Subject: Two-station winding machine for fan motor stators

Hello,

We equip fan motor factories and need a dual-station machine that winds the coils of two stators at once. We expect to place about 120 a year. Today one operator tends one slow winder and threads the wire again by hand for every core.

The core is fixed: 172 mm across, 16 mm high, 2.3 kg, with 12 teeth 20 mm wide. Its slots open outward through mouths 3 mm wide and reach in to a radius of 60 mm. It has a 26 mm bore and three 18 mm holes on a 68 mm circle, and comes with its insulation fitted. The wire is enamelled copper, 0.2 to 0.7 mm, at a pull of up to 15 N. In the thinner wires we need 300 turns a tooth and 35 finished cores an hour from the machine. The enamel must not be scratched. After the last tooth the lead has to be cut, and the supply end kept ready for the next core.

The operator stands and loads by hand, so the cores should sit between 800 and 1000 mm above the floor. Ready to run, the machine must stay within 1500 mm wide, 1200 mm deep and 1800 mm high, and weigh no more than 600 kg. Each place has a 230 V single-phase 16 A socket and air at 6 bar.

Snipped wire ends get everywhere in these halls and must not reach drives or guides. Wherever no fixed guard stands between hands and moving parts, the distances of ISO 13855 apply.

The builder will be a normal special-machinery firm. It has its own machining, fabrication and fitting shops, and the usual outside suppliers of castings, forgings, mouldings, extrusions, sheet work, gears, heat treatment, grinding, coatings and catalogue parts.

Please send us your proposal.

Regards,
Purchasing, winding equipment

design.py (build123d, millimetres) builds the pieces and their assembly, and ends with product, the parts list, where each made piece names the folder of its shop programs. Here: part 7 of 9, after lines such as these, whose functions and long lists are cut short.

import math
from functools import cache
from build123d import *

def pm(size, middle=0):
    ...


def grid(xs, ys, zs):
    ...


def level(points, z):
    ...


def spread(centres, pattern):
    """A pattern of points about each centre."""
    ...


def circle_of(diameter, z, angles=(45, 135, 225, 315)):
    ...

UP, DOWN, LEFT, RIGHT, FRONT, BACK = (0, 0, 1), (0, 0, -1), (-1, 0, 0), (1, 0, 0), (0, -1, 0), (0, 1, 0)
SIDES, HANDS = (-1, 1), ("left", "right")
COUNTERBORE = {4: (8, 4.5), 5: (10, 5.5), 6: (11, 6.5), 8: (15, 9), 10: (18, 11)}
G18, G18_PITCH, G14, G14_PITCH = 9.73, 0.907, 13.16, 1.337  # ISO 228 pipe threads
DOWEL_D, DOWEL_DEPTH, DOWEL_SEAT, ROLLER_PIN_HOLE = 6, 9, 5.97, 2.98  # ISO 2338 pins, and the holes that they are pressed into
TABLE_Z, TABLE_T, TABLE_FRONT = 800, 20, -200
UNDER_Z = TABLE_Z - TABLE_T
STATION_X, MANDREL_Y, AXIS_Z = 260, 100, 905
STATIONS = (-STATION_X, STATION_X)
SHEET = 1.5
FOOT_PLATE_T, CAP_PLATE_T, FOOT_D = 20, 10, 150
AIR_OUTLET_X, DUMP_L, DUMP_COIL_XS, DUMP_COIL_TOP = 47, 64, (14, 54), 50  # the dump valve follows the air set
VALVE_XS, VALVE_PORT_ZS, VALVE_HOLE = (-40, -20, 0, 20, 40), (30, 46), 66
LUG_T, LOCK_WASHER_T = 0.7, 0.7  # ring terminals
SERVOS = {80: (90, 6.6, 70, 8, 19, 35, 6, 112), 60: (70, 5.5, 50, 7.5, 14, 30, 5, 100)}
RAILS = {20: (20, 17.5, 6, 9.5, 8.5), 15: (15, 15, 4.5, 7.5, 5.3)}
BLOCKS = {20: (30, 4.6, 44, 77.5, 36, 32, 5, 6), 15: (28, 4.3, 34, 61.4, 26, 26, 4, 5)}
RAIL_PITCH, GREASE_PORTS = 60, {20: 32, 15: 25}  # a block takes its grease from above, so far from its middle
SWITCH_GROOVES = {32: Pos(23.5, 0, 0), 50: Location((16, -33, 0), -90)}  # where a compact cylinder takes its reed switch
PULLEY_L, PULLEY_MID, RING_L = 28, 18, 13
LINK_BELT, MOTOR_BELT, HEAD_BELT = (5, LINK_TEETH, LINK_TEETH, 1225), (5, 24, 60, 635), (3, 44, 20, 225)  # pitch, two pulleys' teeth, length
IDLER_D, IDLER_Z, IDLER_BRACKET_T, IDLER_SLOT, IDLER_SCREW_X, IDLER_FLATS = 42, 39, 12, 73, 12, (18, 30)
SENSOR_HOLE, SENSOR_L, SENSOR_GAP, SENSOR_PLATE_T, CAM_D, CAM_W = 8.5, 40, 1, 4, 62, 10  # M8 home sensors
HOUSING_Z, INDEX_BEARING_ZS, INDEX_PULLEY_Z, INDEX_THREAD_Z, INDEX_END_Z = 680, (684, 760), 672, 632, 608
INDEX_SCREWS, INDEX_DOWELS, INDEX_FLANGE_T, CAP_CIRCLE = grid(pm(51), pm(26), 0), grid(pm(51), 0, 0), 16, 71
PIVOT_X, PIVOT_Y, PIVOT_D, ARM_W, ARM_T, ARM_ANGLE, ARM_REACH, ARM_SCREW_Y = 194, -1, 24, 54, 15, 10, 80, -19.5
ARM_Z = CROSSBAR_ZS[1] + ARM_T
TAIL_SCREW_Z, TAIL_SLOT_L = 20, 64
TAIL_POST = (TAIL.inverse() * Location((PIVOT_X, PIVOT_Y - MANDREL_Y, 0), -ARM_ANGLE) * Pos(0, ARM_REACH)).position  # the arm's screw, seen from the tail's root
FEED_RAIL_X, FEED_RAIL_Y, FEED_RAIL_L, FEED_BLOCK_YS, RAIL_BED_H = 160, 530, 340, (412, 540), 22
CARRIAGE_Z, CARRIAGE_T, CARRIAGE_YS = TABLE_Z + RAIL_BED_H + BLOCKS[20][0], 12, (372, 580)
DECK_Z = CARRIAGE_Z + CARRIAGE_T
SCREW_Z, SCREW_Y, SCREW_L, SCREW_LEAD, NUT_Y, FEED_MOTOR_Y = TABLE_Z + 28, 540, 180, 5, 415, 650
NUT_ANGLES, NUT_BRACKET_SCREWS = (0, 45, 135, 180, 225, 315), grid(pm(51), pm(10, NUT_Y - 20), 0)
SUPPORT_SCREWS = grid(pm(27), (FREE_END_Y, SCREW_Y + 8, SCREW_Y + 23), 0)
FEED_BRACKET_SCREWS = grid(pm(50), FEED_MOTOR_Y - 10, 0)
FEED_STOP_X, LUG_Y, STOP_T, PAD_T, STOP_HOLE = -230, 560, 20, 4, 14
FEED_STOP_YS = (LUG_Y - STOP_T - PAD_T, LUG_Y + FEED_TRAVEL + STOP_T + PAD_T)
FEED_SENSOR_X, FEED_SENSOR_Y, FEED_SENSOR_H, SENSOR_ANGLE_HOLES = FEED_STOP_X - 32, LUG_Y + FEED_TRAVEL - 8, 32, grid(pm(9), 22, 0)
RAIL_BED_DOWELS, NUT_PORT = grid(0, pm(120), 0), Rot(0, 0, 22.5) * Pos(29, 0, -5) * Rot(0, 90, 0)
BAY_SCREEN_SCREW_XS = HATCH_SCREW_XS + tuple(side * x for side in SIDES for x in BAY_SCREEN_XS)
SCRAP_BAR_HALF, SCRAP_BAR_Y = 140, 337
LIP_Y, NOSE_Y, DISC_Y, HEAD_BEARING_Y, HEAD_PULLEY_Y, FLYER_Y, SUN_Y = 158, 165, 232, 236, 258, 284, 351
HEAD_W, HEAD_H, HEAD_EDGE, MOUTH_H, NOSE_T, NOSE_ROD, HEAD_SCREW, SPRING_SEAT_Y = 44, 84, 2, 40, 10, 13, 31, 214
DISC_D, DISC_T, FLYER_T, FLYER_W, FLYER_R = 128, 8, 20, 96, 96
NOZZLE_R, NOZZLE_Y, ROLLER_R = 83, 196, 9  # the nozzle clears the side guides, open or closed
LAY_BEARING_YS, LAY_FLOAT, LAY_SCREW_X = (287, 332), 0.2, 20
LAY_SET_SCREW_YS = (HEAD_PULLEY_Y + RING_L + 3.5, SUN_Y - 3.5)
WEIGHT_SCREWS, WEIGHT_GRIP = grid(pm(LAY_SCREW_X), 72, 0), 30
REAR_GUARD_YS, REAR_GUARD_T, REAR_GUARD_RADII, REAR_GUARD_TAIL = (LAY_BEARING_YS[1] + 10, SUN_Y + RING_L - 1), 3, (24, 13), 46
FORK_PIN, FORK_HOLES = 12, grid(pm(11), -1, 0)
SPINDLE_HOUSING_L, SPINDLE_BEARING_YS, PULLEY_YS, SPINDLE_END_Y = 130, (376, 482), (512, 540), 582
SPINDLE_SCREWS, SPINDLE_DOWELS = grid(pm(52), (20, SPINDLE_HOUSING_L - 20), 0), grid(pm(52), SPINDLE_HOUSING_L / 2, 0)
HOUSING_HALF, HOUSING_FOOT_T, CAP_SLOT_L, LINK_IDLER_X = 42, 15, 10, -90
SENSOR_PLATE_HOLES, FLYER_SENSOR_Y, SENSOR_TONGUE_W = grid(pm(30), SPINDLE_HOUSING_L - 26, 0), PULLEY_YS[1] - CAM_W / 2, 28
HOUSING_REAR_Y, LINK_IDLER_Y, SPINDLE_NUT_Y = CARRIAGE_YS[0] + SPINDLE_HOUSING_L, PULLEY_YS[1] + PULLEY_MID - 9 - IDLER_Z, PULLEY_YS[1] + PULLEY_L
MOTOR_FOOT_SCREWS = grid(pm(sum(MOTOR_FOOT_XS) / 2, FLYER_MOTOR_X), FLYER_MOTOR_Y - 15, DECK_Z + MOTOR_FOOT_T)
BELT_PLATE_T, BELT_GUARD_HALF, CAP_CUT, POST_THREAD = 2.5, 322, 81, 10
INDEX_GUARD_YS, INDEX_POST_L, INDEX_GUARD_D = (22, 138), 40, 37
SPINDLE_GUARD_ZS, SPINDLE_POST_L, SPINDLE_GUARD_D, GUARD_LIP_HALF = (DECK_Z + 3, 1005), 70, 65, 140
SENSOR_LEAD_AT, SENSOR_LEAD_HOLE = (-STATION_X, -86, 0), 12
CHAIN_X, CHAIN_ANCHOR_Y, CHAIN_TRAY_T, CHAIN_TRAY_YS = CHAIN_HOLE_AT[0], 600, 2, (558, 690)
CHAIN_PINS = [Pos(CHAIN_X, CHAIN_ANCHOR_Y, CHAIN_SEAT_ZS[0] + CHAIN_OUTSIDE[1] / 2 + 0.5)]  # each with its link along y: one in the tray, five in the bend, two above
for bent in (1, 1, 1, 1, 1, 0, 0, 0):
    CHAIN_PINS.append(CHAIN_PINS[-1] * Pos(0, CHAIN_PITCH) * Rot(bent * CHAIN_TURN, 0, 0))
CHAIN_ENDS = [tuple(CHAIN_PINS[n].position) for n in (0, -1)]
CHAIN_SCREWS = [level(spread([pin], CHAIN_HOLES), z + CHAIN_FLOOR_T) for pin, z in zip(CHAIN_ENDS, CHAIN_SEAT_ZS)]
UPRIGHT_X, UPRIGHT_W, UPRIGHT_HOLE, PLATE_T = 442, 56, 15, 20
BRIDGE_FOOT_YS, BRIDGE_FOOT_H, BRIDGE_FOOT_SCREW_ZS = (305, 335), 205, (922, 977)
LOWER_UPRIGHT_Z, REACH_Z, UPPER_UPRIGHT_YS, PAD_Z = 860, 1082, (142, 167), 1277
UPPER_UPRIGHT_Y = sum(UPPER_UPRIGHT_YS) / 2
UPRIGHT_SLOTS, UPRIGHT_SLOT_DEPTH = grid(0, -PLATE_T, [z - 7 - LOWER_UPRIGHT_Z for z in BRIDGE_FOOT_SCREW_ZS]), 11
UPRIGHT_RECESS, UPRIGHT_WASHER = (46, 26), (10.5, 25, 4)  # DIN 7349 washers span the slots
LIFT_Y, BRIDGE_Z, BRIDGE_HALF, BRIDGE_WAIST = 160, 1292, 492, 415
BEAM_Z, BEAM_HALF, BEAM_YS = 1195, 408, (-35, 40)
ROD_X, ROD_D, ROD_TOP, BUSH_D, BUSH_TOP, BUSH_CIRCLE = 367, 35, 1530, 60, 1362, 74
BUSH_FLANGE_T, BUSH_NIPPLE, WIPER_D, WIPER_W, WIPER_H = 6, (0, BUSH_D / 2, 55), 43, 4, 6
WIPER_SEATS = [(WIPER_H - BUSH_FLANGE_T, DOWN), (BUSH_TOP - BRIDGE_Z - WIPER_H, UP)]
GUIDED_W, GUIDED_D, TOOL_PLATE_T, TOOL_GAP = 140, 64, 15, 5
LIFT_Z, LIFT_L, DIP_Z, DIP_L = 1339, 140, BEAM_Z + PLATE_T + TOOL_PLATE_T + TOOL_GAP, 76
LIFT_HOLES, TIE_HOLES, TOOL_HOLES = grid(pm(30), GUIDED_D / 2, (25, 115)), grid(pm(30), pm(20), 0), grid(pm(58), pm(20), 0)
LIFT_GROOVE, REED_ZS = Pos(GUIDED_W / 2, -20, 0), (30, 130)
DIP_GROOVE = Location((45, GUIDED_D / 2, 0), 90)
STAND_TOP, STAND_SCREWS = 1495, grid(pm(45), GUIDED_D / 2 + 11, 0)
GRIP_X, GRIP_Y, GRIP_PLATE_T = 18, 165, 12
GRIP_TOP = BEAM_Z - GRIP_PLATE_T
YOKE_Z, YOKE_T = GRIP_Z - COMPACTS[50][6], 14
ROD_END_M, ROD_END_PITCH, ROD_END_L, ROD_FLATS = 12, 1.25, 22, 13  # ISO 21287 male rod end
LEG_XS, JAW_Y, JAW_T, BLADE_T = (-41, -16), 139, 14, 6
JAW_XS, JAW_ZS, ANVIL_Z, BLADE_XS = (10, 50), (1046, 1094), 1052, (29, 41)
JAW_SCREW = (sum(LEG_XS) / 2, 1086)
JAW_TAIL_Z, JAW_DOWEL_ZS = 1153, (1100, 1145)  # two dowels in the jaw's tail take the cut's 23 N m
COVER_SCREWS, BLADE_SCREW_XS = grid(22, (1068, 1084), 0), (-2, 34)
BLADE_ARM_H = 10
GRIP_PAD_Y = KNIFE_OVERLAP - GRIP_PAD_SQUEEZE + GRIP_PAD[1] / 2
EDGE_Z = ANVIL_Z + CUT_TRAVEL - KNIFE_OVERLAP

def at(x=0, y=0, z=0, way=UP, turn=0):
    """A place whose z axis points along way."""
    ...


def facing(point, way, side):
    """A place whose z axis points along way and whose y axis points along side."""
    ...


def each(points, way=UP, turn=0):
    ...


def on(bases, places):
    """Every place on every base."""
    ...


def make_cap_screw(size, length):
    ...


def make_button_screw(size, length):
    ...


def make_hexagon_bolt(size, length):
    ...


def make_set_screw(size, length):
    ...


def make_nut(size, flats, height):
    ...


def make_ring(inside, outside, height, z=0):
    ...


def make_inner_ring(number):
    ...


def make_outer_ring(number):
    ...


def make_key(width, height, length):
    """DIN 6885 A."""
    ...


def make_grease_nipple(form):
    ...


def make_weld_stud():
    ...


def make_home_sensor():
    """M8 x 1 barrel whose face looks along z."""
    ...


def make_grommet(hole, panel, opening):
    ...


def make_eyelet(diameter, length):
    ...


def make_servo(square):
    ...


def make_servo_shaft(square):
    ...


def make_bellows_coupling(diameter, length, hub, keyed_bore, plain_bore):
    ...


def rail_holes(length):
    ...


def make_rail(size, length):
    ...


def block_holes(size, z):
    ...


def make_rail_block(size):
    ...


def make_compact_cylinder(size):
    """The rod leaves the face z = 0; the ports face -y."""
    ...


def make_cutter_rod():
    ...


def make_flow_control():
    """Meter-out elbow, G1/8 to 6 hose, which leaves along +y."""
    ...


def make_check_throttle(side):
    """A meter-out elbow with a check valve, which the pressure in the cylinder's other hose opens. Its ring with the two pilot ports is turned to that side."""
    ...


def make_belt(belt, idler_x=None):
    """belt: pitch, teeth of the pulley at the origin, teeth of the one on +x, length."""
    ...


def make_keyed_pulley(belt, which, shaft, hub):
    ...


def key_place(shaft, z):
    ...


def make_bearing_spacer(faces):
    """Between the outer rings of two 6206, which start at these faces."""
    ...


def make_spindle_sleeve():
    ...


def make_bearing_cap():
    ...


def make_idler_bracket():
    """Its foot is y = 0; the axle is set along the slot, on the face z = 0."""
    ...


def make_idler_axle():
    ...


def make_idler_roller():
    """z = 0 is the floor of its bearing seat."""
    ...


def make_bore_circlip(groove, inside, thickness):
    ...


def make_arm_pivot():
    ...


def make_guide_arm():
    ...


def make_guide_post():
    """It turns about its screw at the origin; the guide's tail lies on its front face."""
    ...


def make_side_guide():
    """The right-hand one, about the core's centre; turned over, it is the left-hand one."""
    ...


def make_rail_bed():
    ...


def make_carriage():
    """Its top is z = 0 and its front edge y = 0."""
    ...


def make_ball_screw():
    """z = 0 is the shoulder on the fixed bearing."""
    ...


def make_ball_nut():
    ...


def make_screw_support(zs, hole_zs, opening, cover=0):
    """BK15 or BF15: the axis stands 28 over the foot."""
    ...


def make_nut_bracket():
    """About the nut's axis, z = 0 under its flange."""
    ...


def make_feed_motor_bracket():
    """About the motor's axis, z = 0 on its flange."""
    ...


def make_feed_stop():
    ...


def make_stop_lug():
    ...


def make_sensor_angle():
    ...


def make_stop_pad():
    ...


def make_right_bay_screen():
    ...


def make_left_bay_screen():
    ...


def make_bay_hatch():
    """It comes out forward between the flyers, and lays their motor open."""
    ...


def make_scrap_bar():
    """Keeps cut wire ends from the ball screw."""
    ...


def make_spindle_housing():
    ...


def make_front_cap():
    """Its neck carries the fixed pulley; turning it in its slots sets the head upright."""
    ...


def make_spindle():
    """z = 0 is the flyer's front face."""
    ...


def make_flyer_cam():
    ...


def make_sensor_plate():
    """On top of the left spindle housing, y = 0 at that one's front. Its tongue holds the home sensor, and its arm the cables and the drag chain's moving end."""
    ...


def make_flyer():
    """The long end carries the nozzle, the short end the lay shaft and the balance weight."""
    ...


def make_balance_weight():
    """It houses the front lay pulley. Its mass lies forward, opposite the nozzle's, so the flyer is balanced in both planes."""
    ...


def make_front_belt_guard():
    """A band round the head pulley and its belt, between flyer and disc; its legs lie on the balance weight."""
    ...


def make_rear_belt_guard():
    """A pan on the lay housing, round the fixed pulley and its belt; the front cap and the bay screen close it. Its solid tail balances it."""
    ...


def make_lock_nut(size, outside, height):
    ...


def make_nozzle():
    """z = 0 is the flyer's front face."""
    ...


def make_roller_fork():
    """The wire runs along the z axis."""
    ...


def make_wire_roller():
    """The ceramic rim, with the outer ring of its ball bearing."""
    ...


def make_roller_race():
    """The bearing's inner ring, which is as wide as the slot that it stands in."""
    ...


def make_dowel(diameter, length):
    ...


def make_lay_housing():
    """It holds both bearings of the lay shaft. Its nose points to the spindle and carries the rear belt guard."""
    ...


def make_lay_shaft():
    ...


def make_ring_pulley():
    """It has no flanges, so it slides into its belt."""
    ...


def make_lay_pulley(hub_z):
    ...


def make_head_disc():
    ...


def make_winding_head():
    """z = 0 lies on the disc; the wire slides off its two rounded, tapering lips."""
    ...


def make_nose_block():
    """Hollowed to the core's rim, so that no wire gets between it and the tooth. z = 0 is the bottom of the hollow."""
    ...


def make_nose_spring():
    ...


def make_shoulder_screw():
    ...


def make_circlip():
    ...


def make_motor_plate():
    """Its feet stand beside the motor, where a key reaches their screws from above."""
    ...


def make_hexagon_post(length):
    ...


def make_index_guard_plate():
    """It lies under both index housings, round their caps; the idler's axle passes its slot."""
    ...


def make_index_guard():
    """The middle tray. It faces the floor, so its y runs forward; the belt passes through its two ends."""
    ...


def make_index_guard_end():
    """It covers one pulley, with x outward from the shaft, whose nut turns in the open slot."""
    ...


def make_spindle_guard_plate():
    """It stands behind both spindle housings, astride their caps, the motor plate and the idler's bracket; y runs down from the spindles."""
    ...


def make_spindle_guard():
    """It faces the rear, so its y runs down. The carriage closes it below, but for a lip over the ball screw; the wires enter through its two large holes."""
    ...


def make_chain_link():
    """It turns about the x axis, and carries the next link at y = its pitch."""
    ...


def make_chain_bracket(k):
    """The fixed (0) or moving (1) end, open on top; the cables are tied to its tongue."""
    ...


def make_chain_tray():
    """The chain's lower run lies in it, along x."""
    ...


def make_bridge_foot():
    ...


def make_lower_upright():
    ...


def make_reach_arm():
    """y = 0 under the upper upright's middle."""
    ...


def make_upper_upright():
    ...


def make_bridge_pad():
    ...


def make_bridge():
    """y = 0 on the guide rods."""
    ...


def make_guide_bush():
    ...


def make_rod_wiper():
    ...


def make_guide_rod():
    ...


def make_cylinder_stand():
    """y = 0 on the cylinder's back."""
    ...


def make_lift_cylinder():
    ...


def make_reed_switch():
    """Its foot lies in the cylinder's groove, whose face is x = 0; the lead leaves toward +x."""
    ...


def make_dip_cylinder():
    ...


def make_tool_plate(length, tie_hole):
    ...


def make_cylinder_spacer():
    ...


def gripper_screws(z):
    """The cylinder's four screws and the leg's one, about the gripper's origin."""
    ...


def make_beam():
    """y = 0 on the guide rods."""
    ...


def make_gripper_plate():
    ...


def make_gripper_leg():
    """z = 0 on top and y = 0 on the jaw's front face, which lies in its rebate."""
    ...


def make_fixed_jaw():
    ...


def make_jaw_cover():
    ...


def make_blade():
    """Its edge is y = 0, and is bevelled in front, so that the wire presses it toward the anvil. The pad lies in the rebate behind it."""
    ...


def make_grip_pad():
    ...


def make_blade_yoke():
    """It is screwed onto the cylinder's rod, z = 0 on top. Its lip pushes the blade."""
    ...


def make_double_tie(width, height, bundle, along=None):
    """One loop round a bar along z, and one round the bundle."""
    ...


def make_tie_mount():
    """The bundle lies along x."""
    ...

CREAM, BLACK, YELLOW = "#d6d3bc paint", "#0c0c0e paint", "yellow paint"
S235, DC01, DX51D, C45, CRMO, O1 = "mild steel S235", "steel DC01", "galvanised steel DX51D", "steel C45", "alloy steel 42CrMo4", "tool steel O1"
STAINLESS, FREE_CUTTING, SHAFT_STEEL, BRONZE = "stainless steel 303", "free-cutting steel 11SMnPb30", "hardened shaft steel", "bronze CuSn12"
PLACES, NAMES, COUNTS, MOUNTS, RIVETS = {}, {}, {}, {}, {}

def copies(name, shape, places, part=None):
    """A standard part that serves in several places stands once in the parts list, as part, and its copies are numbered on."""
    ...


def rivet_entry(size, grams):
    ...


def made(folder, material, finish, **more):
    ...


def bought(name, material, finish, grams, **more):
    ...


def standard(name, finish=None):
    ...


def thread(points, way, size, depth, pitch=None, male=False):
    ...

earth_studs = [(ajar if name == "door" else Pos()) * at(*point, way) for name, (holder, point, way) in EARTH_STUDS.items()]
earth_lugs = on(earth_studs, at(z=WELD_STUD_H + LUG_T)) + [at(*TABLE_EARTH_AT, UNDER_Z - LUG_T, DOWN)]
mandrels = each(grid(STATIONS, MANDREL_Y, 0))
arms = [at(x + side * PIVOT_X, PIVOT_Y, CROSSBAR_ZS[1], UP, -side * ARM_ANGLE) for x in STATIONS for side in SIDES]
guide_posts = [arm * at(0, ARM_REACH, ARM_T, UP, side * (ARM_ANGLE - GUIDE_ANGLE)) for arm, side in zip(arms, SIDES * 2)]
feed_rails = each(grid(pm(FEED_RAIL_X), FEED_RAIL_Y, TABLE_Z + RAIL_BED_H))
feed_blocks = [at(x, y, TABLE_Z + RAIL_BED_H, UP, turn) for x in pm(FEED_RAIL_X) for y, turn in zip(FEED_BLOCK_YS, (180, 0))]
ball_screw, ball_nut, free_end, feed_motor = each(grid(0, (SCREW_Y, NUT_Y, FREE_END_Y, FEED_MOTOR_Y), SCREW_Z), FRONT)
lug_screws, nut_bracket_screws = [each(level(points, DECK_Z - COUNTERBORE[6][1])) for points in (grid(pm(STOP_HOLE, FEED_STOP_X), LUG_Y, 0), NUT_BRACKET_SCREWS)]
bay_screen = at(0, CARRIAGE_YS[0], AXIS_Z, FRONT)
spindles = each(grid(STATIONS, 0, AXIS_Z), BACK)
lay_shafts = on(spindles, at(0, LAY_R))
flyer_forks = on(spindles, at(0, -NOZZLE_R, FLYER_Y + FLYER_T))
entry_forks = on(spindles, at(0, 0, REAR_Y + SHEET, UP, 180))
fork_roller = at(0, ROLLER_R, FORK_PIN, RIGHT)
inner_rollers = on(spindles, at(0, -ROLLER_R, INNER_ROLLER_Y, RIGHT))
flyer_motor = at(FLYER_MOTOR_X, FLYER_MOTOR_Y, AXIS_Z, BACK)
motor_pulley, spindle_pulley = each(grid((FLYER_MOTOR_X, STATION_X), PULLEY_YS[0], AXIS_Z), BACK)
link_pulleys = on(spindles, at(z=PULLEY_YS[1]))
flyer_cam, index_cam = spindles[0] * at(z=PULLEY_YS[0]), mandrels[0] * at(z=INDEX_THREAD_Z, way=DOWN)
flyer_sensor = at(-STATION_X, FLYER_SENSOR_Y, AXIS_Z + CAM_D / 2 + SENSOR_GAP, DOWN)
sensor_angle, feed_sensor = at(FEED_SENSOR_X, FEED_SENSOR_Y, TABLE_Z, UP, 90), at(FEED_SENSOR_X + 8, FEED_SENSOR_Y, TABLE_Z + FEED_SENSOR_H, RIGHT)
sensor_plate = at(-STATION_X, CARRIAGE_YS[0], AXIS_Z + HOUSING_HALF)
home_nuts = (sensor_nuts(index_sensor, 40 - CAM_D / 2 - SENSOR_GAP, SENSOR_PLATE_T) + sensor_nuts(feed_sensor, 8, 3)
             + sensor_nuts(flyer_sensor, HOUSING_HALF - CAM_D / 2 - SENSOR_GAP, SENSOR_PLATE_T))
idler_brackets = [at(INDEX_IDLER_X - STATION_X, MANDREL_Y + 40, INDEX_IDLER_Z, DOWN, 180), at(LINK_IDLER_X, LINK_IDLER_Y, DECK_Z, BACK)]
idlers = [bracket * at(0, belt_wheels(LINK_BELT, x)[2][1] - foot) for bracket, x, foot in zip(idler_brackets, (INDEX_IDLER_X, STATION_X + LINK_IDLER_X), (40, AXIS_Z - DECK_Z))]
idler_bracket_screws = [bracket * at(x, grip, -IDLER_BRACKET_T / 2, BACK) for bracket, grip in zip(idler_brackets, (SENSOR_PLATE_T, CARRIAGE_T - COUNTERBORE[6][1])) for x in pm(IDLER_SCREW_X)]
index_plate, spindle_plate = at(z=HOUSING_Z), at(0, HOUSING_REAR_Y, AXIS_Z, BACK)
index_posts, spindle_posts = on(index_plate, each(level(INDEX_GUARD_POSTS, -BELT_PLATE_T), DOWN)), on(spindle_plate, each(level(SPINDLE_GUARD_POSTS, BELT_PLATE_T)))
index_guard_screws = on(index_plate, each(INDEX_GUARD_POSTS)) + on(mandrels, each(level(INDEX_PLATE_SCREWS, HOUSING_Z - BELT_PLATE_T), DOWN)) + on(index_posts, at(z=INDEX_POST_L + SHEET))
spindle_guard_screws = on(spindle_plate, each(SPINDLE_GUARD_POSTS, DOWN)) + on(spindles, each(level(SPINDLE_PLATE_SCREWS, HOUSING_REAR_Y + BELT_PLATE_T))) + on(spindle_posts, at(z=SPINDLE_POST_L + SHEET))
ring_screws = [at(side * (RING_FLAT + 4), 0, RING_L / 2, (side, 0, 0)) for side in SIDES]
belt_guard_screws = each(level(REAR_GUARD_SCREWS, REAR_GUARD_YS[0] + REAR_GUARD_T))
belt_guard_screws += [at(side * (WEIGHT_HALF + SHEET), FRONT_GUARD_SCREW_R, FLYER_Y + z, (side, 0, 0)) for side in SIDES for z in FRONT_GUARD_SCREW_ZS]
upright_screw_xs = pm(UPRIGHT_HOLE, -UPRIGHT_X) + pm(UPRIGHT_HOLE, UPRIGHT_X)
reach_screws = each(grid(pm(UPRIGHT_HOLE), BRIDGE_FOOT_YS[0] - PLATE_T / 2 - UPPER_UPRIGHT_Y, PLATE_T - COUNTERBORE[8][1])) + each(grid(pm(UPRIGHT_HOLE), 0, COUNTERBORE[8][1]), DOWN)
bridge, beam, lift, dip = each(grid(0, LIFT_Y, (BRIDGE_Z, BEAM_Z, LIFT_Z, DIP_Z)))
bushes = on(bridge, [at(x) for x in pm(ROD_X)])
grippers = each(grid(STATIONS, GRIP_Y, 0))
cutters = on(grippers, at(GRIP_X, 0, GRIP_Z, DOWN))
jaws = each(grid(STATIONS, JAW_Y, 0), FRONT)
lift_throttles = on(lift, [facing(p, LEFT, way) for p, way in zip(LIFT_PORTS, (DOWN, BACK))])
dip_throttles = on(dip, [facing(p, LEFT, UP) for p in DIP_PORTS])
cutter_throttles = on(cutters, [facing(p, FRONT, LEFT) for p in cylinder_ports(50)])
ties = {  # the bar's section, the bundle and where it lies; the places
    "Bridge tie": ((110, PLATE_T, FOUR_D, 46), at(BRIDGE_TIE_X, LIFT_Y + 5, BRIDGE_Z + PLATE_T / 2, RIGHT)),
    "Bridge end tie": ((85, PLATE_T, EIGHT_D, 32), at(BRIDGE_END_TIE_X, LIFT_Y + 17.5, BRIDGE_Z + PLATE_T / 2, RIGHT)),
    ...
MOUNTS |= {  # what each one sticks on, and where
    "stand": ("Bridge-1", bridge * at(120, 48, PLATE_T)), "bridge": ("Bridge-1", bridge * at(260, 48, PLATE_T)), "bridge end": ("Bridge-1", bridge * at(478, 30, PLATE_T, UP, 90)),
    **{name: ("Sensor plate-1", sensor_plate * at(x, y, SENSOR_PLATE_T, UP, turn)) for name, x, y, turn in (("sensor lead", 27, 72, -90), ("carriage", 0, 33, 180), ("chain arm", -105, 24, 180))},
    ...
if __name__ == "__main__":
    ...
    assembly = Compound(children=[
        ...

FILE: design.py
        *copies("Arm pivot", make_arm_pivot(), arms),  # Arm pivot
        *copies("Guide arm", make_guide_arm(), arms),  # Guide arm
        *copies("Arm screw", make_cap_screw(5, 30), on(arms, at(ARM_W / 2 - 12, ARM_SCREW_Y, ARM_T / 2, RIGHT))),  # Arm screw
        *copies("Guide post", make_guide_post(), guide_posts),  # Guide post
        *copies("Guide post screw", make_cap_screw(10, 20), on(guide_posts, at(z=6))),  # Guide post screw
        *copies("Side guide", make_side_guide(), on(mandrels, [at(z=AXIS_Z) * Rot(0, turn, 0) for turn in (180, 0)])),  # Side guide

        *copies("Side guide screw", make_button_screw(8, 16), on(guide_posts, each(grid(0, -TAIL_POST.Y, pm(TAIL_SCREW_Z, AXIS_Z - ARM_Z)), FRONT))),  # Side guide screw
        # feed axis
        *copies("Rail bed", make_rail_bed(), on(feed_rails, at(z=-RAIL_BED_H))),  # Rail bed
        *copies("Feed rail", make_rail(20, FEED_RAIL_L), feed_rails),  # Feed rail
        *copies("Feed rail screw", make_cap_screw(5, 40), on(feed_rails, each(grid(0, rail_holes(FEED_RAIL_L), RAILS[20][1] - RAILS[20][4])))),  # Feed rail screw
        *copies("Feed block", make_rail_block(20), feed_blocks),  # Feed block
        *copies("Carriage", make_carriage(), at(0, CARRIAGE_YS[0], DECK_Z)),  # Carriage
        *copies("Feed block screw", make_cap_screw(5, 12), on(feed_blocks, each(block_holes(20, BLOCKS[20][0] + CARRIAGE_T - COUNTERBORE[5][1])))),  # Feed block screw
        *copies("Feed nipple", make_grease_nipple("C"), on(feed_blocks, at(0, GREASE_PORTS[20], BLOCKS[20][0] + CARRIAGE_T, UP, 90)) + on(ball_nut, NUT_PORT * Rot(0, 0, 180))),  # Feed nipple
        *copies("Ball screw", make_ball_screw(), ball_screw),  # Ball screw
        *copies("Ball nut", make_ball_nut(), ball_nut),  # Ball nut
        *copies("Nut bracket", make_nut_bracket(), ball_nut),  # Nut bracket
        *copies("Ball nut screw", make_cap_screw(6, 20), on(ball_nut, each(circle_of(47, -10, NUT_ANGLES), DOWN))),  # Ball nut screw
        *copies("Fixed support", make_screw_support((-29, -2), (-8, -23), 24.1, 6), ball_screw),  # Fixed support
        *copies("Fixed support inner", make_ring(15, 24, 37, -37), ball_screw),  # Fixed support inner
        *copies("Screw lock nut", make_lock_nut(15, 25, 8), ball_screw * at(z=-45)),  # Screw lock nut
        *copies("Free support", make_screw_support(pm(10), 0, 20.6), free_end),  # Free support
        *copies("Free support inner", make_inner_ring("6002"), free_end * at(z=-4.5)),  # Free support inner
        *copies("Support screw", make_cap_screw(6, 50), each(level(SUPPORT_SCREWS, SCREW_Z + 10))),  # Support screw
        *copies("Feed coupling", make_bellows_coupling(32, 40, 13, 14, 12), feed_motor * at(z=17)),  # Feed coupling
        *copies("Feed motor bracket", make_feed_motor_bracket(), feed_motor),  # Feed motor bracket
        *copies("Feed bracket screw", make_cap_screw(6, 25), each(level(FEED_BRACKET_SCREWS, TABLE_Z + 15)), "Drive mount screw"),  # Drive mount screw
        *copies("Feed motor case", make_servo(60), feed_motor),  # Feed motor case
        *copies("Feed motor shaft", make_servo_shaft(60), feed_motor),  # Feed motor shaft
        *copies("Feed motor screw", make_cap_screw(5, 20), on(feed_motor, each(circle_of(SERVOS[60][0], -SERVOS[60][3]), DOWN))),  # Feed motor screw
        *copies("Feed stop", make_feed_stop(), each(grid(FEED_STOP_X, FEED_STOP_YS, TABLE_Z))),  # Feed stop
        *copies("Feed stop screw", make_cap_screw(6, 40), each(grid(pm(STOP_HOLE, FEED_STOP_X), FEED_STOP_YS, TABLE_Z + 28))),  # Feed stop screw
        *copies("Stop pad", make_stop_pad(), [at(FEED_STOP_X, y - side * STOP_T / 2, TABLE_Z + 32, (0, -side, 0)) for y, side in zip(FEED_STOP_YS, SIDES)]),  # Stop pad
        *copies("Stop lug", make_stop_lug(), at(FEED_STOP_X, LUG_Y, CARRIAGE_Z)),  # Stop lug
        *copies("Carriage screw", make_cap_screw(6, 16), lug_screws + nut_bracket_screws),  # Carriage screw
        *copies("Sensor angle", make_sensor_angle(), sensor_angle),  # Sensor angle
        *copies("Sensor angle screw", make_cap_screw(5, 12), on(sensor_angle, each(level(SENSOR_ANGLE_HOLES, 3)))),  # Sensor angle screw
        *copies("Feed sensor", make_home_sensor(), feed_sensor),  # Feed sensor
        *copies("Left bay screen", make_left_bay_screen(), bay_screen),  # Left bay screen
        *copies("Right bay screen", make_right_bay_screen(), bay_screen),  # Right bay screen
        *copies("Bay hatch", make_bay_hatch(), bay_screen),  # Bay hatch
        *copies("Bay screen screw", make_button_screw(4, 8), each(grid(BAY_SCREEN_SCREW_XS, CARRIAGE_YS[0] - SHEET, DECK_Z - CARRIAGE_T / 2), FRONT), "Shield screw"),  # Shield screw
        *copies("Scrap bar", make_scrap_bar(), at(0, SCRAP_BAR_Y, TABLE_Z)),  # Scrap bar
        *copies("Scrap bar screw", make_button_screw(5, 20), each(grid(pm(SCRAP_BAR_HALF - 20), SCRAP_BAR_Y, TABLE_Z + 12))),  # Scrap bar screw
        # winding spindles
        *copies("Spindle housing", make_spindle_housing(), on(spindles, at(z=CARRIAGE_YS[0]))),  # Spindle housing
        *copies("Spindle housing screw", make_cap_screw(8, 25), [at(x + u, CARRIAGE_YS[0] + v, DECK_Z + 15) for x in STATIONS for u, v, w in SPINDLE_SCREWS]),  # Spindle housing screw
        *copies("Spindle dowel", make_dowel(DOWEL_D, 20), each(spread(grid(STATIONS, CARRIAGE_YS[0], DECK_Z - 7), SPINDLE_DOWELS))),  # Spindle dowel
        *copies("Spindle outer ring", make_outer_ring("6206"), on(spindles, each(grid(0, 0, SPINDLE_BEARING_YS)))),  # Spindle outer ring
        *copies("Spindle inner ring", make_inner_ring("6206"), on(spindles, each(grid(0, 0, SPINDLE_BEARING_YS)))),  # Spindle inner ring
        *copies("Spindle spacer", make_bearing_spacer(SPINDLE_BEARING_YS), on(spindles, at(z=SPINDLE_BEARING_YS[0] + 16))),  # Spindle spacer
        *copies("Front cap", make_front_cap(), on(spindles, at(z=CARRIAGE_YS[0], way=DOWN))),  # Front cap
        *copies("Spindle cap screw", make_button_screw(4, 16), on(spindles, each(circle_of(CAP_CIRCLE, CARRIAGE_YS[0] - 6), DOWN) + each(circle_of(CAP_CIRCLE, HOUSING_REAR_Y + 6))), "Bearing cap screw"),  # Bearing cap screw
        *copies("Rear cap", make_bearing_cap(), on(spindles, at(z=HOUSING_REAR_Y))),  # Rear cap
        *copies("Spindle", make_spindle(), on(spindles, at(z=FLYER_Y))),  # Spindle
        *copies("Wire eyelet", make_eyelet(8, 6), on(spindles, [at(z=SPINDLE_END_Y), at(0, -NOZZLE_R, NOZZLE_Y + 2.5, DOWN)])),  # Wire eyelet
        *copies("Link pulley", make_keyed_pulley(LINK_BELT, 0, 25, 41), link_pulleys),  # Link pulley
        *copies("Link set screw", make_set_screw(5, 8), on(link_pulleys, at(20.5, 0, 4, RIGHT)), "Pulley set screw"),  # Pulley set screw
        *copies("Link belt", make_belt(LINK_BELT, STATION_X + LINK_IDLER_X), link_pulleys[0] * at(z=PULLEY_MID)),  # Link belt
        *copies("Spindle key", make_key(8, 7, 20), on(spindles, [key_place(25, y + 13) for y in PULLEY_YS])),  # Spindle key
        *copies("Spindle pulley", make_keyed_pulley(MOTOR_BELT, 1, 25, 41), spindle_pulley),  # Spindle pulley
        *copies("Spindle set screw", make_set_screw(5, 8), spindle_pulley * at(20.5, 0, 4, RIGHT), "Pulley set screw"),  # Pulley set screw
        *copies("Spindle sleeve", make_spindle_sleeve(), on(spindles, at(z=SPINDLE_BEARING_YS[1] + 16))),  # Spindle sleeve
        *copies("Spindle nut", make_lock_nut(25, 38, 12), on(spindles, at(z=SPINDLE_NUT_Y))),  # Spindle nut
        *copies("Flyer cam", make_flyer_cam(), flyer_cam),  # Flyer cam
        *copies("Sensor plate", make_sensor_plate(), sensor_plate),  # Sensor plate
        *copies("Sensor plate screw", make_cap_screw(4, 12), on(sensor_plate, each(level(SENSOR_PLATE_HOLES, SENSOR_PLATE_T)))),  # Sensor plate screw
        *copies("Flyer sensor", make_home_sensor(), flyer_sensor),  # Flyer sensor
        *copies("Sensor nut", make_nut(8, 13, 4), home_nuts),  # Sensor nut
        *copies("Motor plate", make_motor_plate(), flyer_motor),  # Motor plate
        *copies("Motor plate washer", make_ring(6.4, 12, 1.6), each(MOTOR_FOOT_SCREWS)),  # Motor plate washer
        *copies("Motor plate screw", make_cap_screw(6, 20), on(each(MOTOR_FOOT_SCREWS), at(z=1.6)), "Flyer motor screw"),  # Flyer motor screw
        *copies("Flyer motor case", make_servo(80), flyer_motor * Rot(0, 0, 180)),  # Flyer motor case
        *copies("Flyer motor shaft", make_servo_shaft(80), flyer_motor),  # Flyer motor shaft
        *copies("Flyer motor screw", make_cap_screw(6, 20), on(flyer_motor, each(circle_of(SERVOS[80][0], -SERVOS[80][3]), DOWN))),  # Flyer motor screw
        *copies("Motor pulley", make_keyed_pulley(MOTOR_BELT, 0, 19, 31), motor_pulley),  # Motor pulley
        *copies("Motor set screw", make_set_screw(5, 6), motor_pulley * at(15.5, 0, 4, RIGHT)),  # Motor set screw
        *copies("Motor belt", make_belt(MOTOR_BELT), motor_pulley * at(z=PULLEY_MID)),  # Motor belt
        *copies("Idler bracket", make_idler_bracket(), idler_brackets),  # Idler bracket
        *copies("Idler bracket screw", make_cap_screw(6, 16), idler_bracket_screws),  # Idler bracket screw
        *copies("Idler axle", make_idler_axle(), idlers),  # Idler axle
        *copies("Idler washer", make_ring(8.4, 16, 1.6), on(idlers, at(z=-IDLER_BRACKET_T, way=DOWN))),  # Idler washer
        *copies("Idler screw", make_hexagon_bolt(8, 25), on(idlers, at(z=-IDLER_BRACKET_T - 1.6, way=DOWN))),  # Idler screw
        *copies("Idler roller", make_idler_roller(), on(idlers, at(z=IDLER_Z))),  # Idler roller
        *copies("Idler outer ring", make_outer_ring("6002"), on(idlers, each(grid(0, 0, (IDLER_Z, IDLER_Z + 9))))),  # Idler outer ring
        *copies("Idler inner ring", make_inner_ring("6002"), on(idlers, each(grid(0, 0, (IDLER_Z, IDLER_Z + 9))))),  # Idler inner ring
        *copies("Roller circlip", make_bore_circlip(33.7, 27.5, 1.2), on(idlers, at(z=IDLER_Z + 18))),  # Roller circlip
        *copies("Idler circlip", make_circlip(), on(idlers, at(z=IDLER_Z + 18))),  # Idler circlip
        # belt guards and drag chain
        *copies("Index guard plate", make_index_guard_plate(), index_plate),  # Index guard plate
        *copies("Index guard post", make_hexagon_post(INDEX_POST_L), index_posts),  # Index guard post
        *copies("Index guard", make_index_guard(), index_plate * at(0, sum(INDEX_GUARD_YS) / 2, -BELT_PLATE_T - INDEX_POST_L - SHEET, DOWN)),  # Index guard
        *copies("Index guard end", make_index_guard_end(), [mandrel * at(z=HOUSING_Z - BELT_PLATE_T - INDEX_POST_L - SHEET, way=DOWN, turn=turn) for mandrel, turn in zip(mandrels, (180, 0))]),  # Index guard end
        *copies("Index guard screw", make_button_screw(4, 10), index_guard_screws, "Belt guard screw"),  # Belt guard screw
        *copies("Spindle guard plate", make_spindle_guard_plate(), spindle_plate),  # Spindle guard plate
        *copies("Spindle guard post", make_hexagon_post(SPINDLE_POST_L), spindle_posts),  # Spindle guard post
        *copies("Spindle guard", make_spindle_guard(), spindle_plate * at(0, AXIS_Z - sum(SPINDLE_GUARD_ZS) / 2, BELT_PLATE_T + SPINDLE_POST_L + SHEET)),  # Spindle guard
        *copies("Spindle guard screw", make_button_screw(4, 10), spindle_guard_screws, "Belt guard screw"),  # Belt guard screw
        *copies("Guard grommet", make_grommet(SENSOR_LEAD_HOLE, BELT_PLATE_T, 8), spindle_plate * at(*SENSOR_LEAD_AT, DOWN)),  # Guard grommet
        *copies("Chain tray", make_chain_tray(), facing((CHAIN_X, sum(CHAIN_TRAY_YS) / 2, TABLE_Z), DOWN, RIGHT)),  # Chain tray
        *copies("Drag chain link", make_chain_link(), CHAIN_PINS[:-1]),  # Drag chain link
        *copies("Chain anchor", make_chain_bracket(0), at(*CHAIN_ENDS[0])),  # Chain anchor
        *copies("Chain driver", make_chain_bracket(1), at(*CHAIN_ENDS[1])),  # Chain driver
        *copies("Chain screw", make_button_screw(4, 12), each(CHAIN_SCREWS[0] + CHAIN_SCREWS[1])),  # Chain screw
        # flyers and heads
        *copies("Flyer", make_flyer(), on(spindles, at(z=FLYER_Y))),  # Flyer
        *copies("Flyer key", make_key(6, 6, 14), on(spindles, key_place(20, FLYER_Y + FLYER_T / 2))),  # Flyer key
        *copies("Flyer nut", make_lock_nut(20, 32, 10), on(spindles, at(z=FLYER_Y - 10))),  # Flyer nut
        *copies("Balance weight", make_balance_weight(), on(spindles, at(z=FLYER_Y))),  # Balance weight
        *copies("Balance screw", make_cap_screw(5, 40), on(PLACES["Balance weight"], each(level(WEIGHT_SCREWS, -WEIGHT_GRIP), DOWN))),  # Balance screw
        *copies("Nozzle", make_nozzle(), on(spindles, at(0, -NOZZLE_R, FLYER_Y))),  # Nozzle
        *copies("Flyer fork", make_roller_fork(), flyer_forks),  # Flyer fork
        *copies("Flyer fork screw", make_cap_screw(4, 30), on(flyer_forks, each(level(FORK_HOLES, 20)))),  # Flyer fork screw
        *copies("Flyer roller", make_wire_roller(), on(flyer_forks, fork_roller)),  # Flyer roller
        *copies("Flyer roller race", make_roller_race(), PLACES["Flyer roller"], "Roller race"),  # Roller race
        *copies("Flyer roller pin", make_dowel(3, 30), on(flyer_forks, fork_roller * at(z=-15)), "Fork roller pin"),  # Fork roller pin
        *copies("Inner roller", make_wire_roller(), inner_rollers),  # Inner roller
        *copies("Inner roller race", make_roller_race(), PLACES["Inner roller"], "Roller race"),  # Roller race
        *copies("Inner roller pin", make_dowel(3, 16), on(inner_rollers, at(z=-8))),  # Inner roller pin
        *copies("Entry fork", make_roller_fork(), entry_forks),  # Entry fork
        *copies("Entry fork screw", make_cap_screw(4, 25), on(entry_forks, each(level(FORK_HOLES, 20)))),  # Entry fork screw
        *copies("Entry fork nut", make_nut(4, 7, 3.2), on(entry_forks, each(level(FORK_HOLES, -SHEET), DOWN))),  # Entry fork nut
        *copies("Entry roller", make_wire_roller(), on(entry_forks, fork_roller)),  # Entry roller
        *copies("Entry roller race", make_roller_race(), PLACES["Entry roller"], "Roller race"),  # Roller race
        *copies("Entry roller pin", make_dowel(3, 30), on(entry_forks, fork_roller * at(z=-15)), "Fork roller pin"),  # Fork roller pin
        *copies("Lay housing", make_lay_housing(), on(lay_shafts, at(z=FLYER_Y + FLYER_T))),  # Lay housing
        *copies("Lay housing washer", make_ring(4.3, 9, 2), on(lay_shafts, each(grid(pm(LAY_SCREW_X), 0, FLYER_Y + FLYER_T + 6)))),  # Lay housing washer
        *copies("Lay housing screw", make_cap_screw(4, 16), on(PLACES["Lay housing washer"], at(z=2))),  # Lay housing screw
        *copies("Lay circlip", make_bore_circlip(23, 18, 1), on(lay_shafts, at(z=LAY_BEARING_YS[0] - 1))),  # Lay circlip
        *copies("Lay outer ring", make_outer_ring("608"), on(lay_shafts, each(grid(0, 0, LAY_BEARING_YS)))),  # Lay outer ring
        *copies("Lay inner ring", make_inner_ring("608"), on(lay_shafts, each(grid(0, 0, LAY_BEARING_YS)))),  # Lay inner ring
        *copies("Lay shaft", make_lay_shaft(), on(lay_shafts, at(z=HEAD_PULLEY_Y))),  # Lay shaft
        *copies("Front lay pulley", make_lay_pulley(RING_L), on(lay_shafts, at(z=HEAD_PULLEY_Y))),  # Front lay pulley
        *copies("Rear lay pulley", make_lay_pulley(-7), on(lay_shafts, at(z=SUN_Y))),  # Rear lay pulley
        *copies("Lay set screw", make_set_screw(3, 4), on(lay_shafts, each(grid(7.5, 0, LAY_SET_SCREW_YS), RIGHT))),  # Lay set screw
        *copies("Fixed pulley", make_ring_pulley(), on(spindles, at(z=SUN_Y))),  # Fixed pulley
        *copies("Head pulley", make_ring_pulley(), on(spindles, at(z=HEAD_PULLEY_Y))),  # Head pulley
        *copies("Ring set screw", make_set_screw(3, 4), on(on(spindles, [at(z=SUN_Y), at(z=HEAD_PULLEY_Y)]), ring_screws), "Lay set screw"),  # Lay set screw
        *copies("Head belt", make_belt(HEAD_BELT), on(spindles, [at(z=y + RING_L / 2, turn=90) for y in (SUN_Y, HEAD_PULLEY_Y)])),  # Head belt
        *copies("Rear belt guard", make_rear_belt_guard(), on(spindles, at(z=REAR_GUARD_YS[0]))),  # Rear belt guard
        *copies("Front belt guard", make_front_belt_guard(), on(spindles, at(z=FLYER_Y))),  # Front belt guard
        *copies("Belt guard screw", make_button_screw(4, 10), on(spindles, belt_guard_screws)),  # Belt guard screw
        *copies("Head disc", make_head_disc(), on(spindles, at(z=DISC_Y))),  # Head disc
        *copies("Head outer ring", make_outer_ring("6002"), on(spindles, each(grid(0, 0, (HEAD_BEARING_Y, HEAD_BEARING_Y + 9))))),  # Head outer ring
        *copies("Head inner ring", make_inner_ring("6002"), on(spindles, each(grid(0, 0, (HEAD_BEARING_Y, HEAD_BEARING_Y + 9))))),  # Head inner ring
        *copies("Head circlip", make_circlip(), on(spindles, at(z=HEAD_BEARING_Y - 1))),  # Head circlip
        *copies("Winding head", make_winding_head(), on(spindles, at(z=DISC_Y))),  # Winding head
        *copies("Head screw", make_cap_screw(5, 16), on(spindles, each(grid(0, pm(HEAD_SCREW), DISC_Y + DISC_T)))),  # Head screw
        *copies("Nose block", make_nose_block(), on(spindles, at(z=NOSE_Y))),  # Nose block
        *copies("Nose rod", make_shoulder_screw(), on(spindles, each(grid(pm(NOSE_ROD), 0, NOSE_Y + NOSE_T)))),  # Nose rod
        *copies("Nose spring", make_nose_spring(), on(spindles, at(z=NOSE_Y + NOSE_T - 4))),  # Nose spring
        # overhead unit
        *copies("Bridge foot", make_bridge_foot(), each(grid(pm(UPRIGHT_X), sum(BRIDGE_FOOT_YS) / 2, TABLE_Z))),  # Bridge foot
        *copies("Bridge foot screw", make_cap_screw(8, 40), each(grid(upright_screw_xs, sum(BRIDGE_FOOT_YS) / 2, UNDER_Z), DOWN)),  # Bridge foot screw
        *copies("Lower upright", make_lower_upright(), each(grid(pm(UPRIGHT_X), BRIDGE_FOOT_YS[0], LOWER_UPRIGHT_Z))),  # Lower upright
        *copies("Lower upright washer", make_ring(*UPRIGHT_WASHER), each(grid(pm(UPRIGHT_X), BRIDGE_FOOT_YS[0] - PLATE_T + UPRIGHT_SLOT_DEPTH, BRIDGE_FOOT_SCREW_ZS), FRONT)),  # Lower upright washer
        *copies("Lower upright screw", make_cap_screw(10, 35), on(PLACES["Lower upright washer"], at(z=UPRIGHT_WASHER[2]))),  # Lower upright screw
        *copies("Reach arm", make_reach_arm(), each(grid(pm(UPRIGHT_X), UPPER_UPRIGHT_Y, REACH_Z))),  # Reach arm
        *copies("Reach arm screw", make_cap_screw(8, 30), on(PLACES["Reach arm"], reach_screws)),  # Reach arm screw
        *copies("Upper upright", make_upper_upright(), each(grid(pm(UPRIGHT_X), UPPER_UPRIGHT_Y, REACH_Z + PLATE_T))),  # Upper upright
        *copies("Bridge pad", make_bridge_pad(), each(grid(pm(UPRIGHT_X), UPPER_UPRIGHT_Y, PAD_Z))),  # Bridge pad
        *copies("Bridge", make_bridge(), bridge),  # Bridge
        *copies("Bridge screw", make_cap_screw(8, 45), each(grid(upright_screw_xs, UPPER_UPRIGHT_Y, BRIDGE_Z + PLATE_T - COUNTERBORE[8][1]))),  # Bridge screw
        *copies("Guide bush", make_guide_bush(), bushes),  # Guide bush
        *copies("Rod wiper", make_rod_wiper(), on(bushes, [at(z=z, way=way) for z, way in WIPER_SEATS])),  # Rod wiper
        *copies("Bush screw", make_button_screw(5, 16), on(bushes, each(circle_of(BUSH_CIRCLE, -BUSH_FLANGE_T), DOWN))),  # Bush screw
        *copies("Cylinder stand", make_cylinder_stand(), bridge * at(0, GUIDED_D / 2, PLATE_T)),  # Cylinder stand
        *copies("Stand screw", make_cap_screw(8, 40), on(bridge, each(STAND_SCREWS, DOWN))),  # Stand screw
        *copies("Lift cylinder", make_lift_cylinder(), lift),  # Lift cylinder
        *copies("Lift ram", make_tool_plate(LIFT_L, 6), lift),  # Lift ram
        *copies("Lift cylinder screw", make_cap_screw(8, 35), on(lift, each([(x, y + PLATE_T, z) for x, y, z in LIFT_HOLES], BACK)), "Cylinder screw"),  # Cylinder screw
        *copies("Lift throttle", make_check_throttle(1), lift_throttles),  # Lift throttle
        *copies("Port plug", make_set_screw(G18, 6), on(lift, each(grid(0, -GUIDED_D / 2, (15, LIFT_L - 18)), FRONT)) + on(dip, at(0, -GUIDED_D / 2, 15, FRONT))),  # Port plug
        *copies("Lift switch", make_reed_switch(), on(lift * LIFT_GROOVE, each(grid(0, 0, REED_ZS)))),  # Lift switch
        *copies("Cylinder spacer", make_cylinder_spacer(), dip * at(z=DIP_L)),  # Cylinder spacer
        *copies("Dip cylinder", make_dip_cylinder(), dip),  # Dip cylinder
        *copies("Dip ram", make_tool_plate(DIP_L, 11), dip),  # Dip ram
        *copies("Dip cylinder screw", make_cap_screw(6, 90), on(dip, each(level(TIE_HOLES, COUNTERBORE[6][1]), DOWN))),  # Dip cylinder screw
        *copies("Dip throttle", make_check_throttle(-1), dip_throttles),  # Dip throttle
        *copies("Dip switch", make_reed_switch(), dip * DIP_GROOVE * at(z=22)),  # Dip switch
        *copies("Beam", make_beam(), beam),  # Beam
        *copies("Beam screw", make_cap_screw(8, 25), on(beam, each(level(TOOL_HOLES, COUNTERBORE[8][1]), DOWN))),  # Beam screw
        *copies("Guide rod", make_guide_rod(), on(beam, [at(x) for x in pm(ROD_X)])),  # Guide rod
        *copies("Rod set screw", make_set_screw(10, 16), on(beam, each(grid(pm(ROD_X), -ROD_D / 2 - 16, PLATE_T / 2), FRONT))),  # Rod set screw
        # grippers
        *copies("Gripper plate", make_gripper_plate(), on(grippers, at(z=GRIP_TOP))),  # Gripper plate
        *copies("Cutter cylinder", make_compact_cylinder(50), cutters),  # Cutter cylinder
        *copies("Cutter rod", make_cutter_rod(), cutters),  # Cutter rod

        *copies("Cutter cylinder screw", make_cap_screw(8, 35), on(grippers, each(gripper_screws(BEAM_Z + PLATE_T - COUNTERBORE[8][1])[:4])), "Cylinder screw"),  # Cylinder screw
        *copies("Cutter throttle", make_flow_control(), cutter_throttles),  # Cutter throttle
        *copies("Cutter switch", make_reed_switch(), on(cutters, SWITCH_GROOVES[50] * at(z=-30))),  # Cutter switch
        *copies("Gripper leg", make_gripper_leg(), each(grid(STATIONS, JAW_Y, GRIP_TOP))),  # Gripper leg
        *copies("Gripper leg screw", make_cap_screw(8, 40), on(grippers, each(gripper_screws(BEAM_Z + PLATE_T - COUNTERBORE[8][1])[4:]))),  # Gripper leg screw
        *copies("Fixed jaw", make_fixed_jaw(), on(jaws, at(0, ANVIL_Z))),  # Fixed jaw
        *copies("Jaw screw", make_cap_screw(6, 20), on(jaws, at(*JAW_SCREW, 10))),  # Jaw screw
        *copies("Jaw dowel", make_dowel(DOWEL_D, 20), on(jaws, each(grid(JAW_SCREW[0], JAW_DOWEL_ZS, -JAW_T)))),  # Jaw dowel
        *copies("Jaw cover", make_jaw_cover(), on(jaws, at(0, ANVIL_Z))),  # Jaw cover
        *copies("Jaw cover screw", make_button_screw(8, 16), on(jaws, each(level(COVER_SCREWS, 3)))),  # Jaw cover screw
        *copies("Blade", make_blade(), on(jaws, at(0, EDGE_Z))),  # Blade
        *copies("Grip pad", make_grip_pad(), on(jaws, at(sum(BLADE_XS) / 2, EDGE_Z + GRIP_PAD_Y, -BLADE_T))),  # Grip pad
        *copies("Blade yoke", make_blade_yoke(), on(grippers, at(GRIP_X, 0, YOKE_Z))),  # Blade yoke
        *copies("Yoke nut", make_nut(ROD_END_M, 18, 6), on(grippers, at(GRIP_X, 0, YOKE_Z - YOKE_T, DOWN))),  # Yoke nut
        *copies("Blade screw", make_button_screw(4, 12), on(jaws, each(grid(BLADE_SCREW_XS, YOKE_Z - YOKE_T + BLADE_ARM_H / 2, -0.05)))),  # Blade screw
        # ties and earthing
        *copies("Bridge tie", make_double_tie(*ties["Bridge tie"][0]), ties["Bridge tie"][1]),  # Bridge tie
        *copies("Bridge end tie", make_double_tie(*ties["Bridge end tie"][0]), ties["Bridge end tie"][1]),  # Bridge end tie
        *copies("Beam tie", make_double_tie(*ties["Beam tie"][0]), ties["Beam tie"][1]),  # Beam tie
        *copies("Beam end tie", make_double_tie(*ties["Beam end tie"][0]), ties["Beam end tie"][1]),  # Beam end tie
        *copies("Upright tie", make_double_tie(*ties["Upright tie"][0]), ties["Upright tie"][1]),  # Upright tie
        *copies("Lower tie", make_double_tie(*ties["Lower tie"][0]), ties["Lower tie"][1]),  # Lower tie
        *copies("Tie mount", make_tie_mount(), [place for holder, place in MOUNTS.values()]),  # Tie mount
        *copies("Earth stud", make_weld_stud(), earth_studs),  # Earth stud
        *copies("Earth washer", make_ring(6.4, 11, LOCK_WASHER_T), earth_lugs),  # Earth washer
        *copies("Earth nut", make_nut(6, 10, 5.2), on(earth_lugs[:-1], at(z=LOCK_WASHER_T))),  # Earth nut
    ])

    pieces = {
        # cabinet
        "Leg": made("leg", S235, CREAM),
        "Foot plate": made("foot_plate", S235, CREAM, threads=thread([(0, 0, 0)], UP, 20, FOOT_PLATE_T)),
        "Cap plate": made("cap_plate", S235, CREAM),
        "Front top rail": made("front_top_rail", S235, CREAM),
        "Front bottom rail": made("front_bottom_rail", S235, CREAM),
        "Rear rail": made("rear_rail", S235, CREAM),
        "Side rail": made("side_rail", S235, CREAM),
        "Cross rail": made("cross_rail", S235, CREAM),
        "Cabinet left side": made("cabinet_left_side", DC01, CREAM),
        "Cabinet right side": made("cabinet_right_side", DC01, CREAM),
        "Cabinet floor": made("cabinet_floor", DC01, CREAM),
        "Door stop": made("door_stop", S235, CREAM),
        "Door sensor": bought("inductive safety sensor M12, 4 mm, two outputs, 24 V, 3 m lead", "stainless steel 303", "stainless steel", 35, threads=thread([(0, 0, 0)], DOWN, 12, 48, 1, True)),
        "Door sensor nut": bought("sensor nut M12 x 1, 17 across flats", "brass, nickel plated", "nickel", 4, threads=thread([(0, 0, 0)], UP, 12, 4, 1)),
        "Rail grommet": bought("rubber grommet for a 20 hole in a 2.5 wall", "rubber", "black rubber", 3),
        "Cabinet cover": made("cabinet_cover", DC01, CREAM),
        "Rivet nut M5": rivet_entry(5, 1.6),
        "Rivet nut M4": rivet_entry(4, 1.1),
        "Cover screw": standard("ISO7380 M5x12"),
        "Filter fan": bought("cabinet filter fan, cut-out 124, 55 m3/h, 230 V 19 W", "abs v0", "light grey plastic", 1000),
        "Outlet filter": bought("cabinet outlet filter, cut-out 124", "abs v0", "light grey plastic", 200),
        "Levelling foot": bought("levelling foot M20 x 125, pressed steel base 150, 1500 kg", "steel", "chrome", 1050, threads=thread([(0, 0, 45)], UP, 20, 125, male=True)),
        "Foot nut": standard("ISO4032 M20"),
        "Cabinet door": made("cabinet_door", DC01, CREAM),
        "Hinge block": made("hinge_block", S235, CREAM, threads=thread([(0, 0, 0)], UP, 8, 15)),
        "Door pin": made("door_pin", FREE_CUTTING, "zinc steel", threads=thread([(0, 0, -2.5)], DOWN, 8, 11.5, male=True)),
        "Door washer": bought("nylon spacer washer 6.4 x 12 x 3", "PA6", "white plastic", 0.3),
        "Latch case": bought("flush slide latch 58 x 84", "zinc", "#4a4d50 paint", 160),
        "Latch slider": bought("flush slide latch 58 x 84", "zinc", "chrome", 45),
        "Latch bolt": bought("flush slide latch 58 x 84", "steel", "zinc steel", 55),
        "Drive plate": made("drive_plate", DX51D, "zinc steel"),
        "Flyer drive": bought("servo drive 1 kW, 230 V, 6 A, 21 A peak, with braking resistor, safe stop 1, two-channel safe torque off and standstill output, 70 x 168 x 180", "pc-abs v0", "dark grey plastic", 1600),
        "Axis drive": bought("servo drive 0.4 kW, 230 V, 2.8 A, with safe stop 1 and two-channel safe torque off, 40 x 168 x 170", "pc-abs v0", "dark grey plastic", 1000),
        "Air grommet": bought("rubber grommet for a 20 hole", "rubber", "black rubber", 3),
        "Air set": bought("modular filter-regulator and mist separator G1/4 with gauge, 800 L/min", "aluminium, zinc and pc", "grey paint", 400, threads=thread([(-47, 0, 30)], RIGHT, G14, 13, G14_PITCH) + thread([(47, 0, 30)], LEFT, G14, 13, G14_PITCH)),
        "Dump valve": bought("two-channel solenoid exhaust and soft-start valve G1/4 with pressure switch and silencer, vents without power, 24 V DC 4 W, M8 plug", "aluminium", "grey paint", 450,
                             threads=thread([(0, 0, 30)], LEFT, G14, 10, G14_PITCH, True) + thread([(DUMP_L, 0, 30)], LEFT, G14, 13, G14_PITCH)),
        "Air set screw": standard("ISO4762 M5x10"),
        "Air set nut": standard("ISO4032 M5"),
        "Slide valve": bought("lockable 3/2 hand slide valve G1/4, male to female", "brass, nickel plated", "nickel", 90, threads=thread([(0, 0, 0)], DOWN, G14, 10, G14_PITCH, True) + thread([(0, 0, 58)], DOWN, G14, 13, G14_PITCH)),
        "Supply fitting": bought("straight hose connector G1/4, push-in 8", "brass, nickel plated", "nickel", 17, threads=thread([(0, 0, 0)], DOWN, G14, 8, G14_PITCH, True)),
        "Valve island": bought("pneumatic valve island, five 5/3 solenoid valves, spring-centred to exhaust, two of them with pilot checks, two silencers in its back, bus node with four inputs, 24 V DC, push-in 6", "aluminium", "aluminium", 1150, threads=thread(grid(pm(VALVE_HOLE), 0, 0), UP, 5, 6)),
        "Valve screw": standard("ISO7380 M5x8"),
        # hood and controls
        "Hood front leg": made("hood_front_leg", S235, CREAM),
        "Hood rear leg": made("hood_rear_leg", S235, CREAM),
        "Hood lintel": made("hood_lintel", S235, CREAM),
        "Hood front rail": made("hood_front_rail", S235, CREAM),
        "Hood rear rail": made("hood_rear_rail", S235, CREAM),
        "Hood foot": made("hood_foot", S235, CREAM),
        "Hood tie": made("hood_tie", S235, CREAM),
        "Hood left side": made("hood_left_side", DC01, CREAM),
        "Hood right side": made("hood_right_side", DC01, CREAM),
        "Hood top": made("hood_top", DC01, CREAM),
        "Hood shelf": made("hood_shelf", DC01, CREAM),
        "Bay baffle": made("bay_baffle", DC01, CREAM),
        "Hood screw": standard("ISO4762 M8x20"),
        "Hood grommet": bought("rubber grommet for a 50 hole", "rubber", "black rubber", 12),
        "Breaker panel": made("breaker_panel", DC01, CREAM),
        "Breaker bracket": made("breaker_bracket", DX51D, "zinc steel"),
        "Panel screw": standard("ISO7380 M4x10", "blackened steel"),
        "Breaker rail": bought("DIN rail 35 x 7.5, 70 long", "steel", "zinc steel", 24),
        "Breaker": bought("residual-current breaker 2-pole C13 30 mA 230 V", "PA6-GF30 V0", "white plastic", 330),
        "Breaker toggle": bought("residual-current breaker 2-pole C13 30 mA 230 V", "PA6-GF30 V0", "#1446b4 plastic", 8),
        "Box cover": made("box_cover", DC01, CREAM),
        "Bay cover": made("bay_cover", DC01, CREAM),
        "Threading tube": made("threading_tube", S235, CREAM),
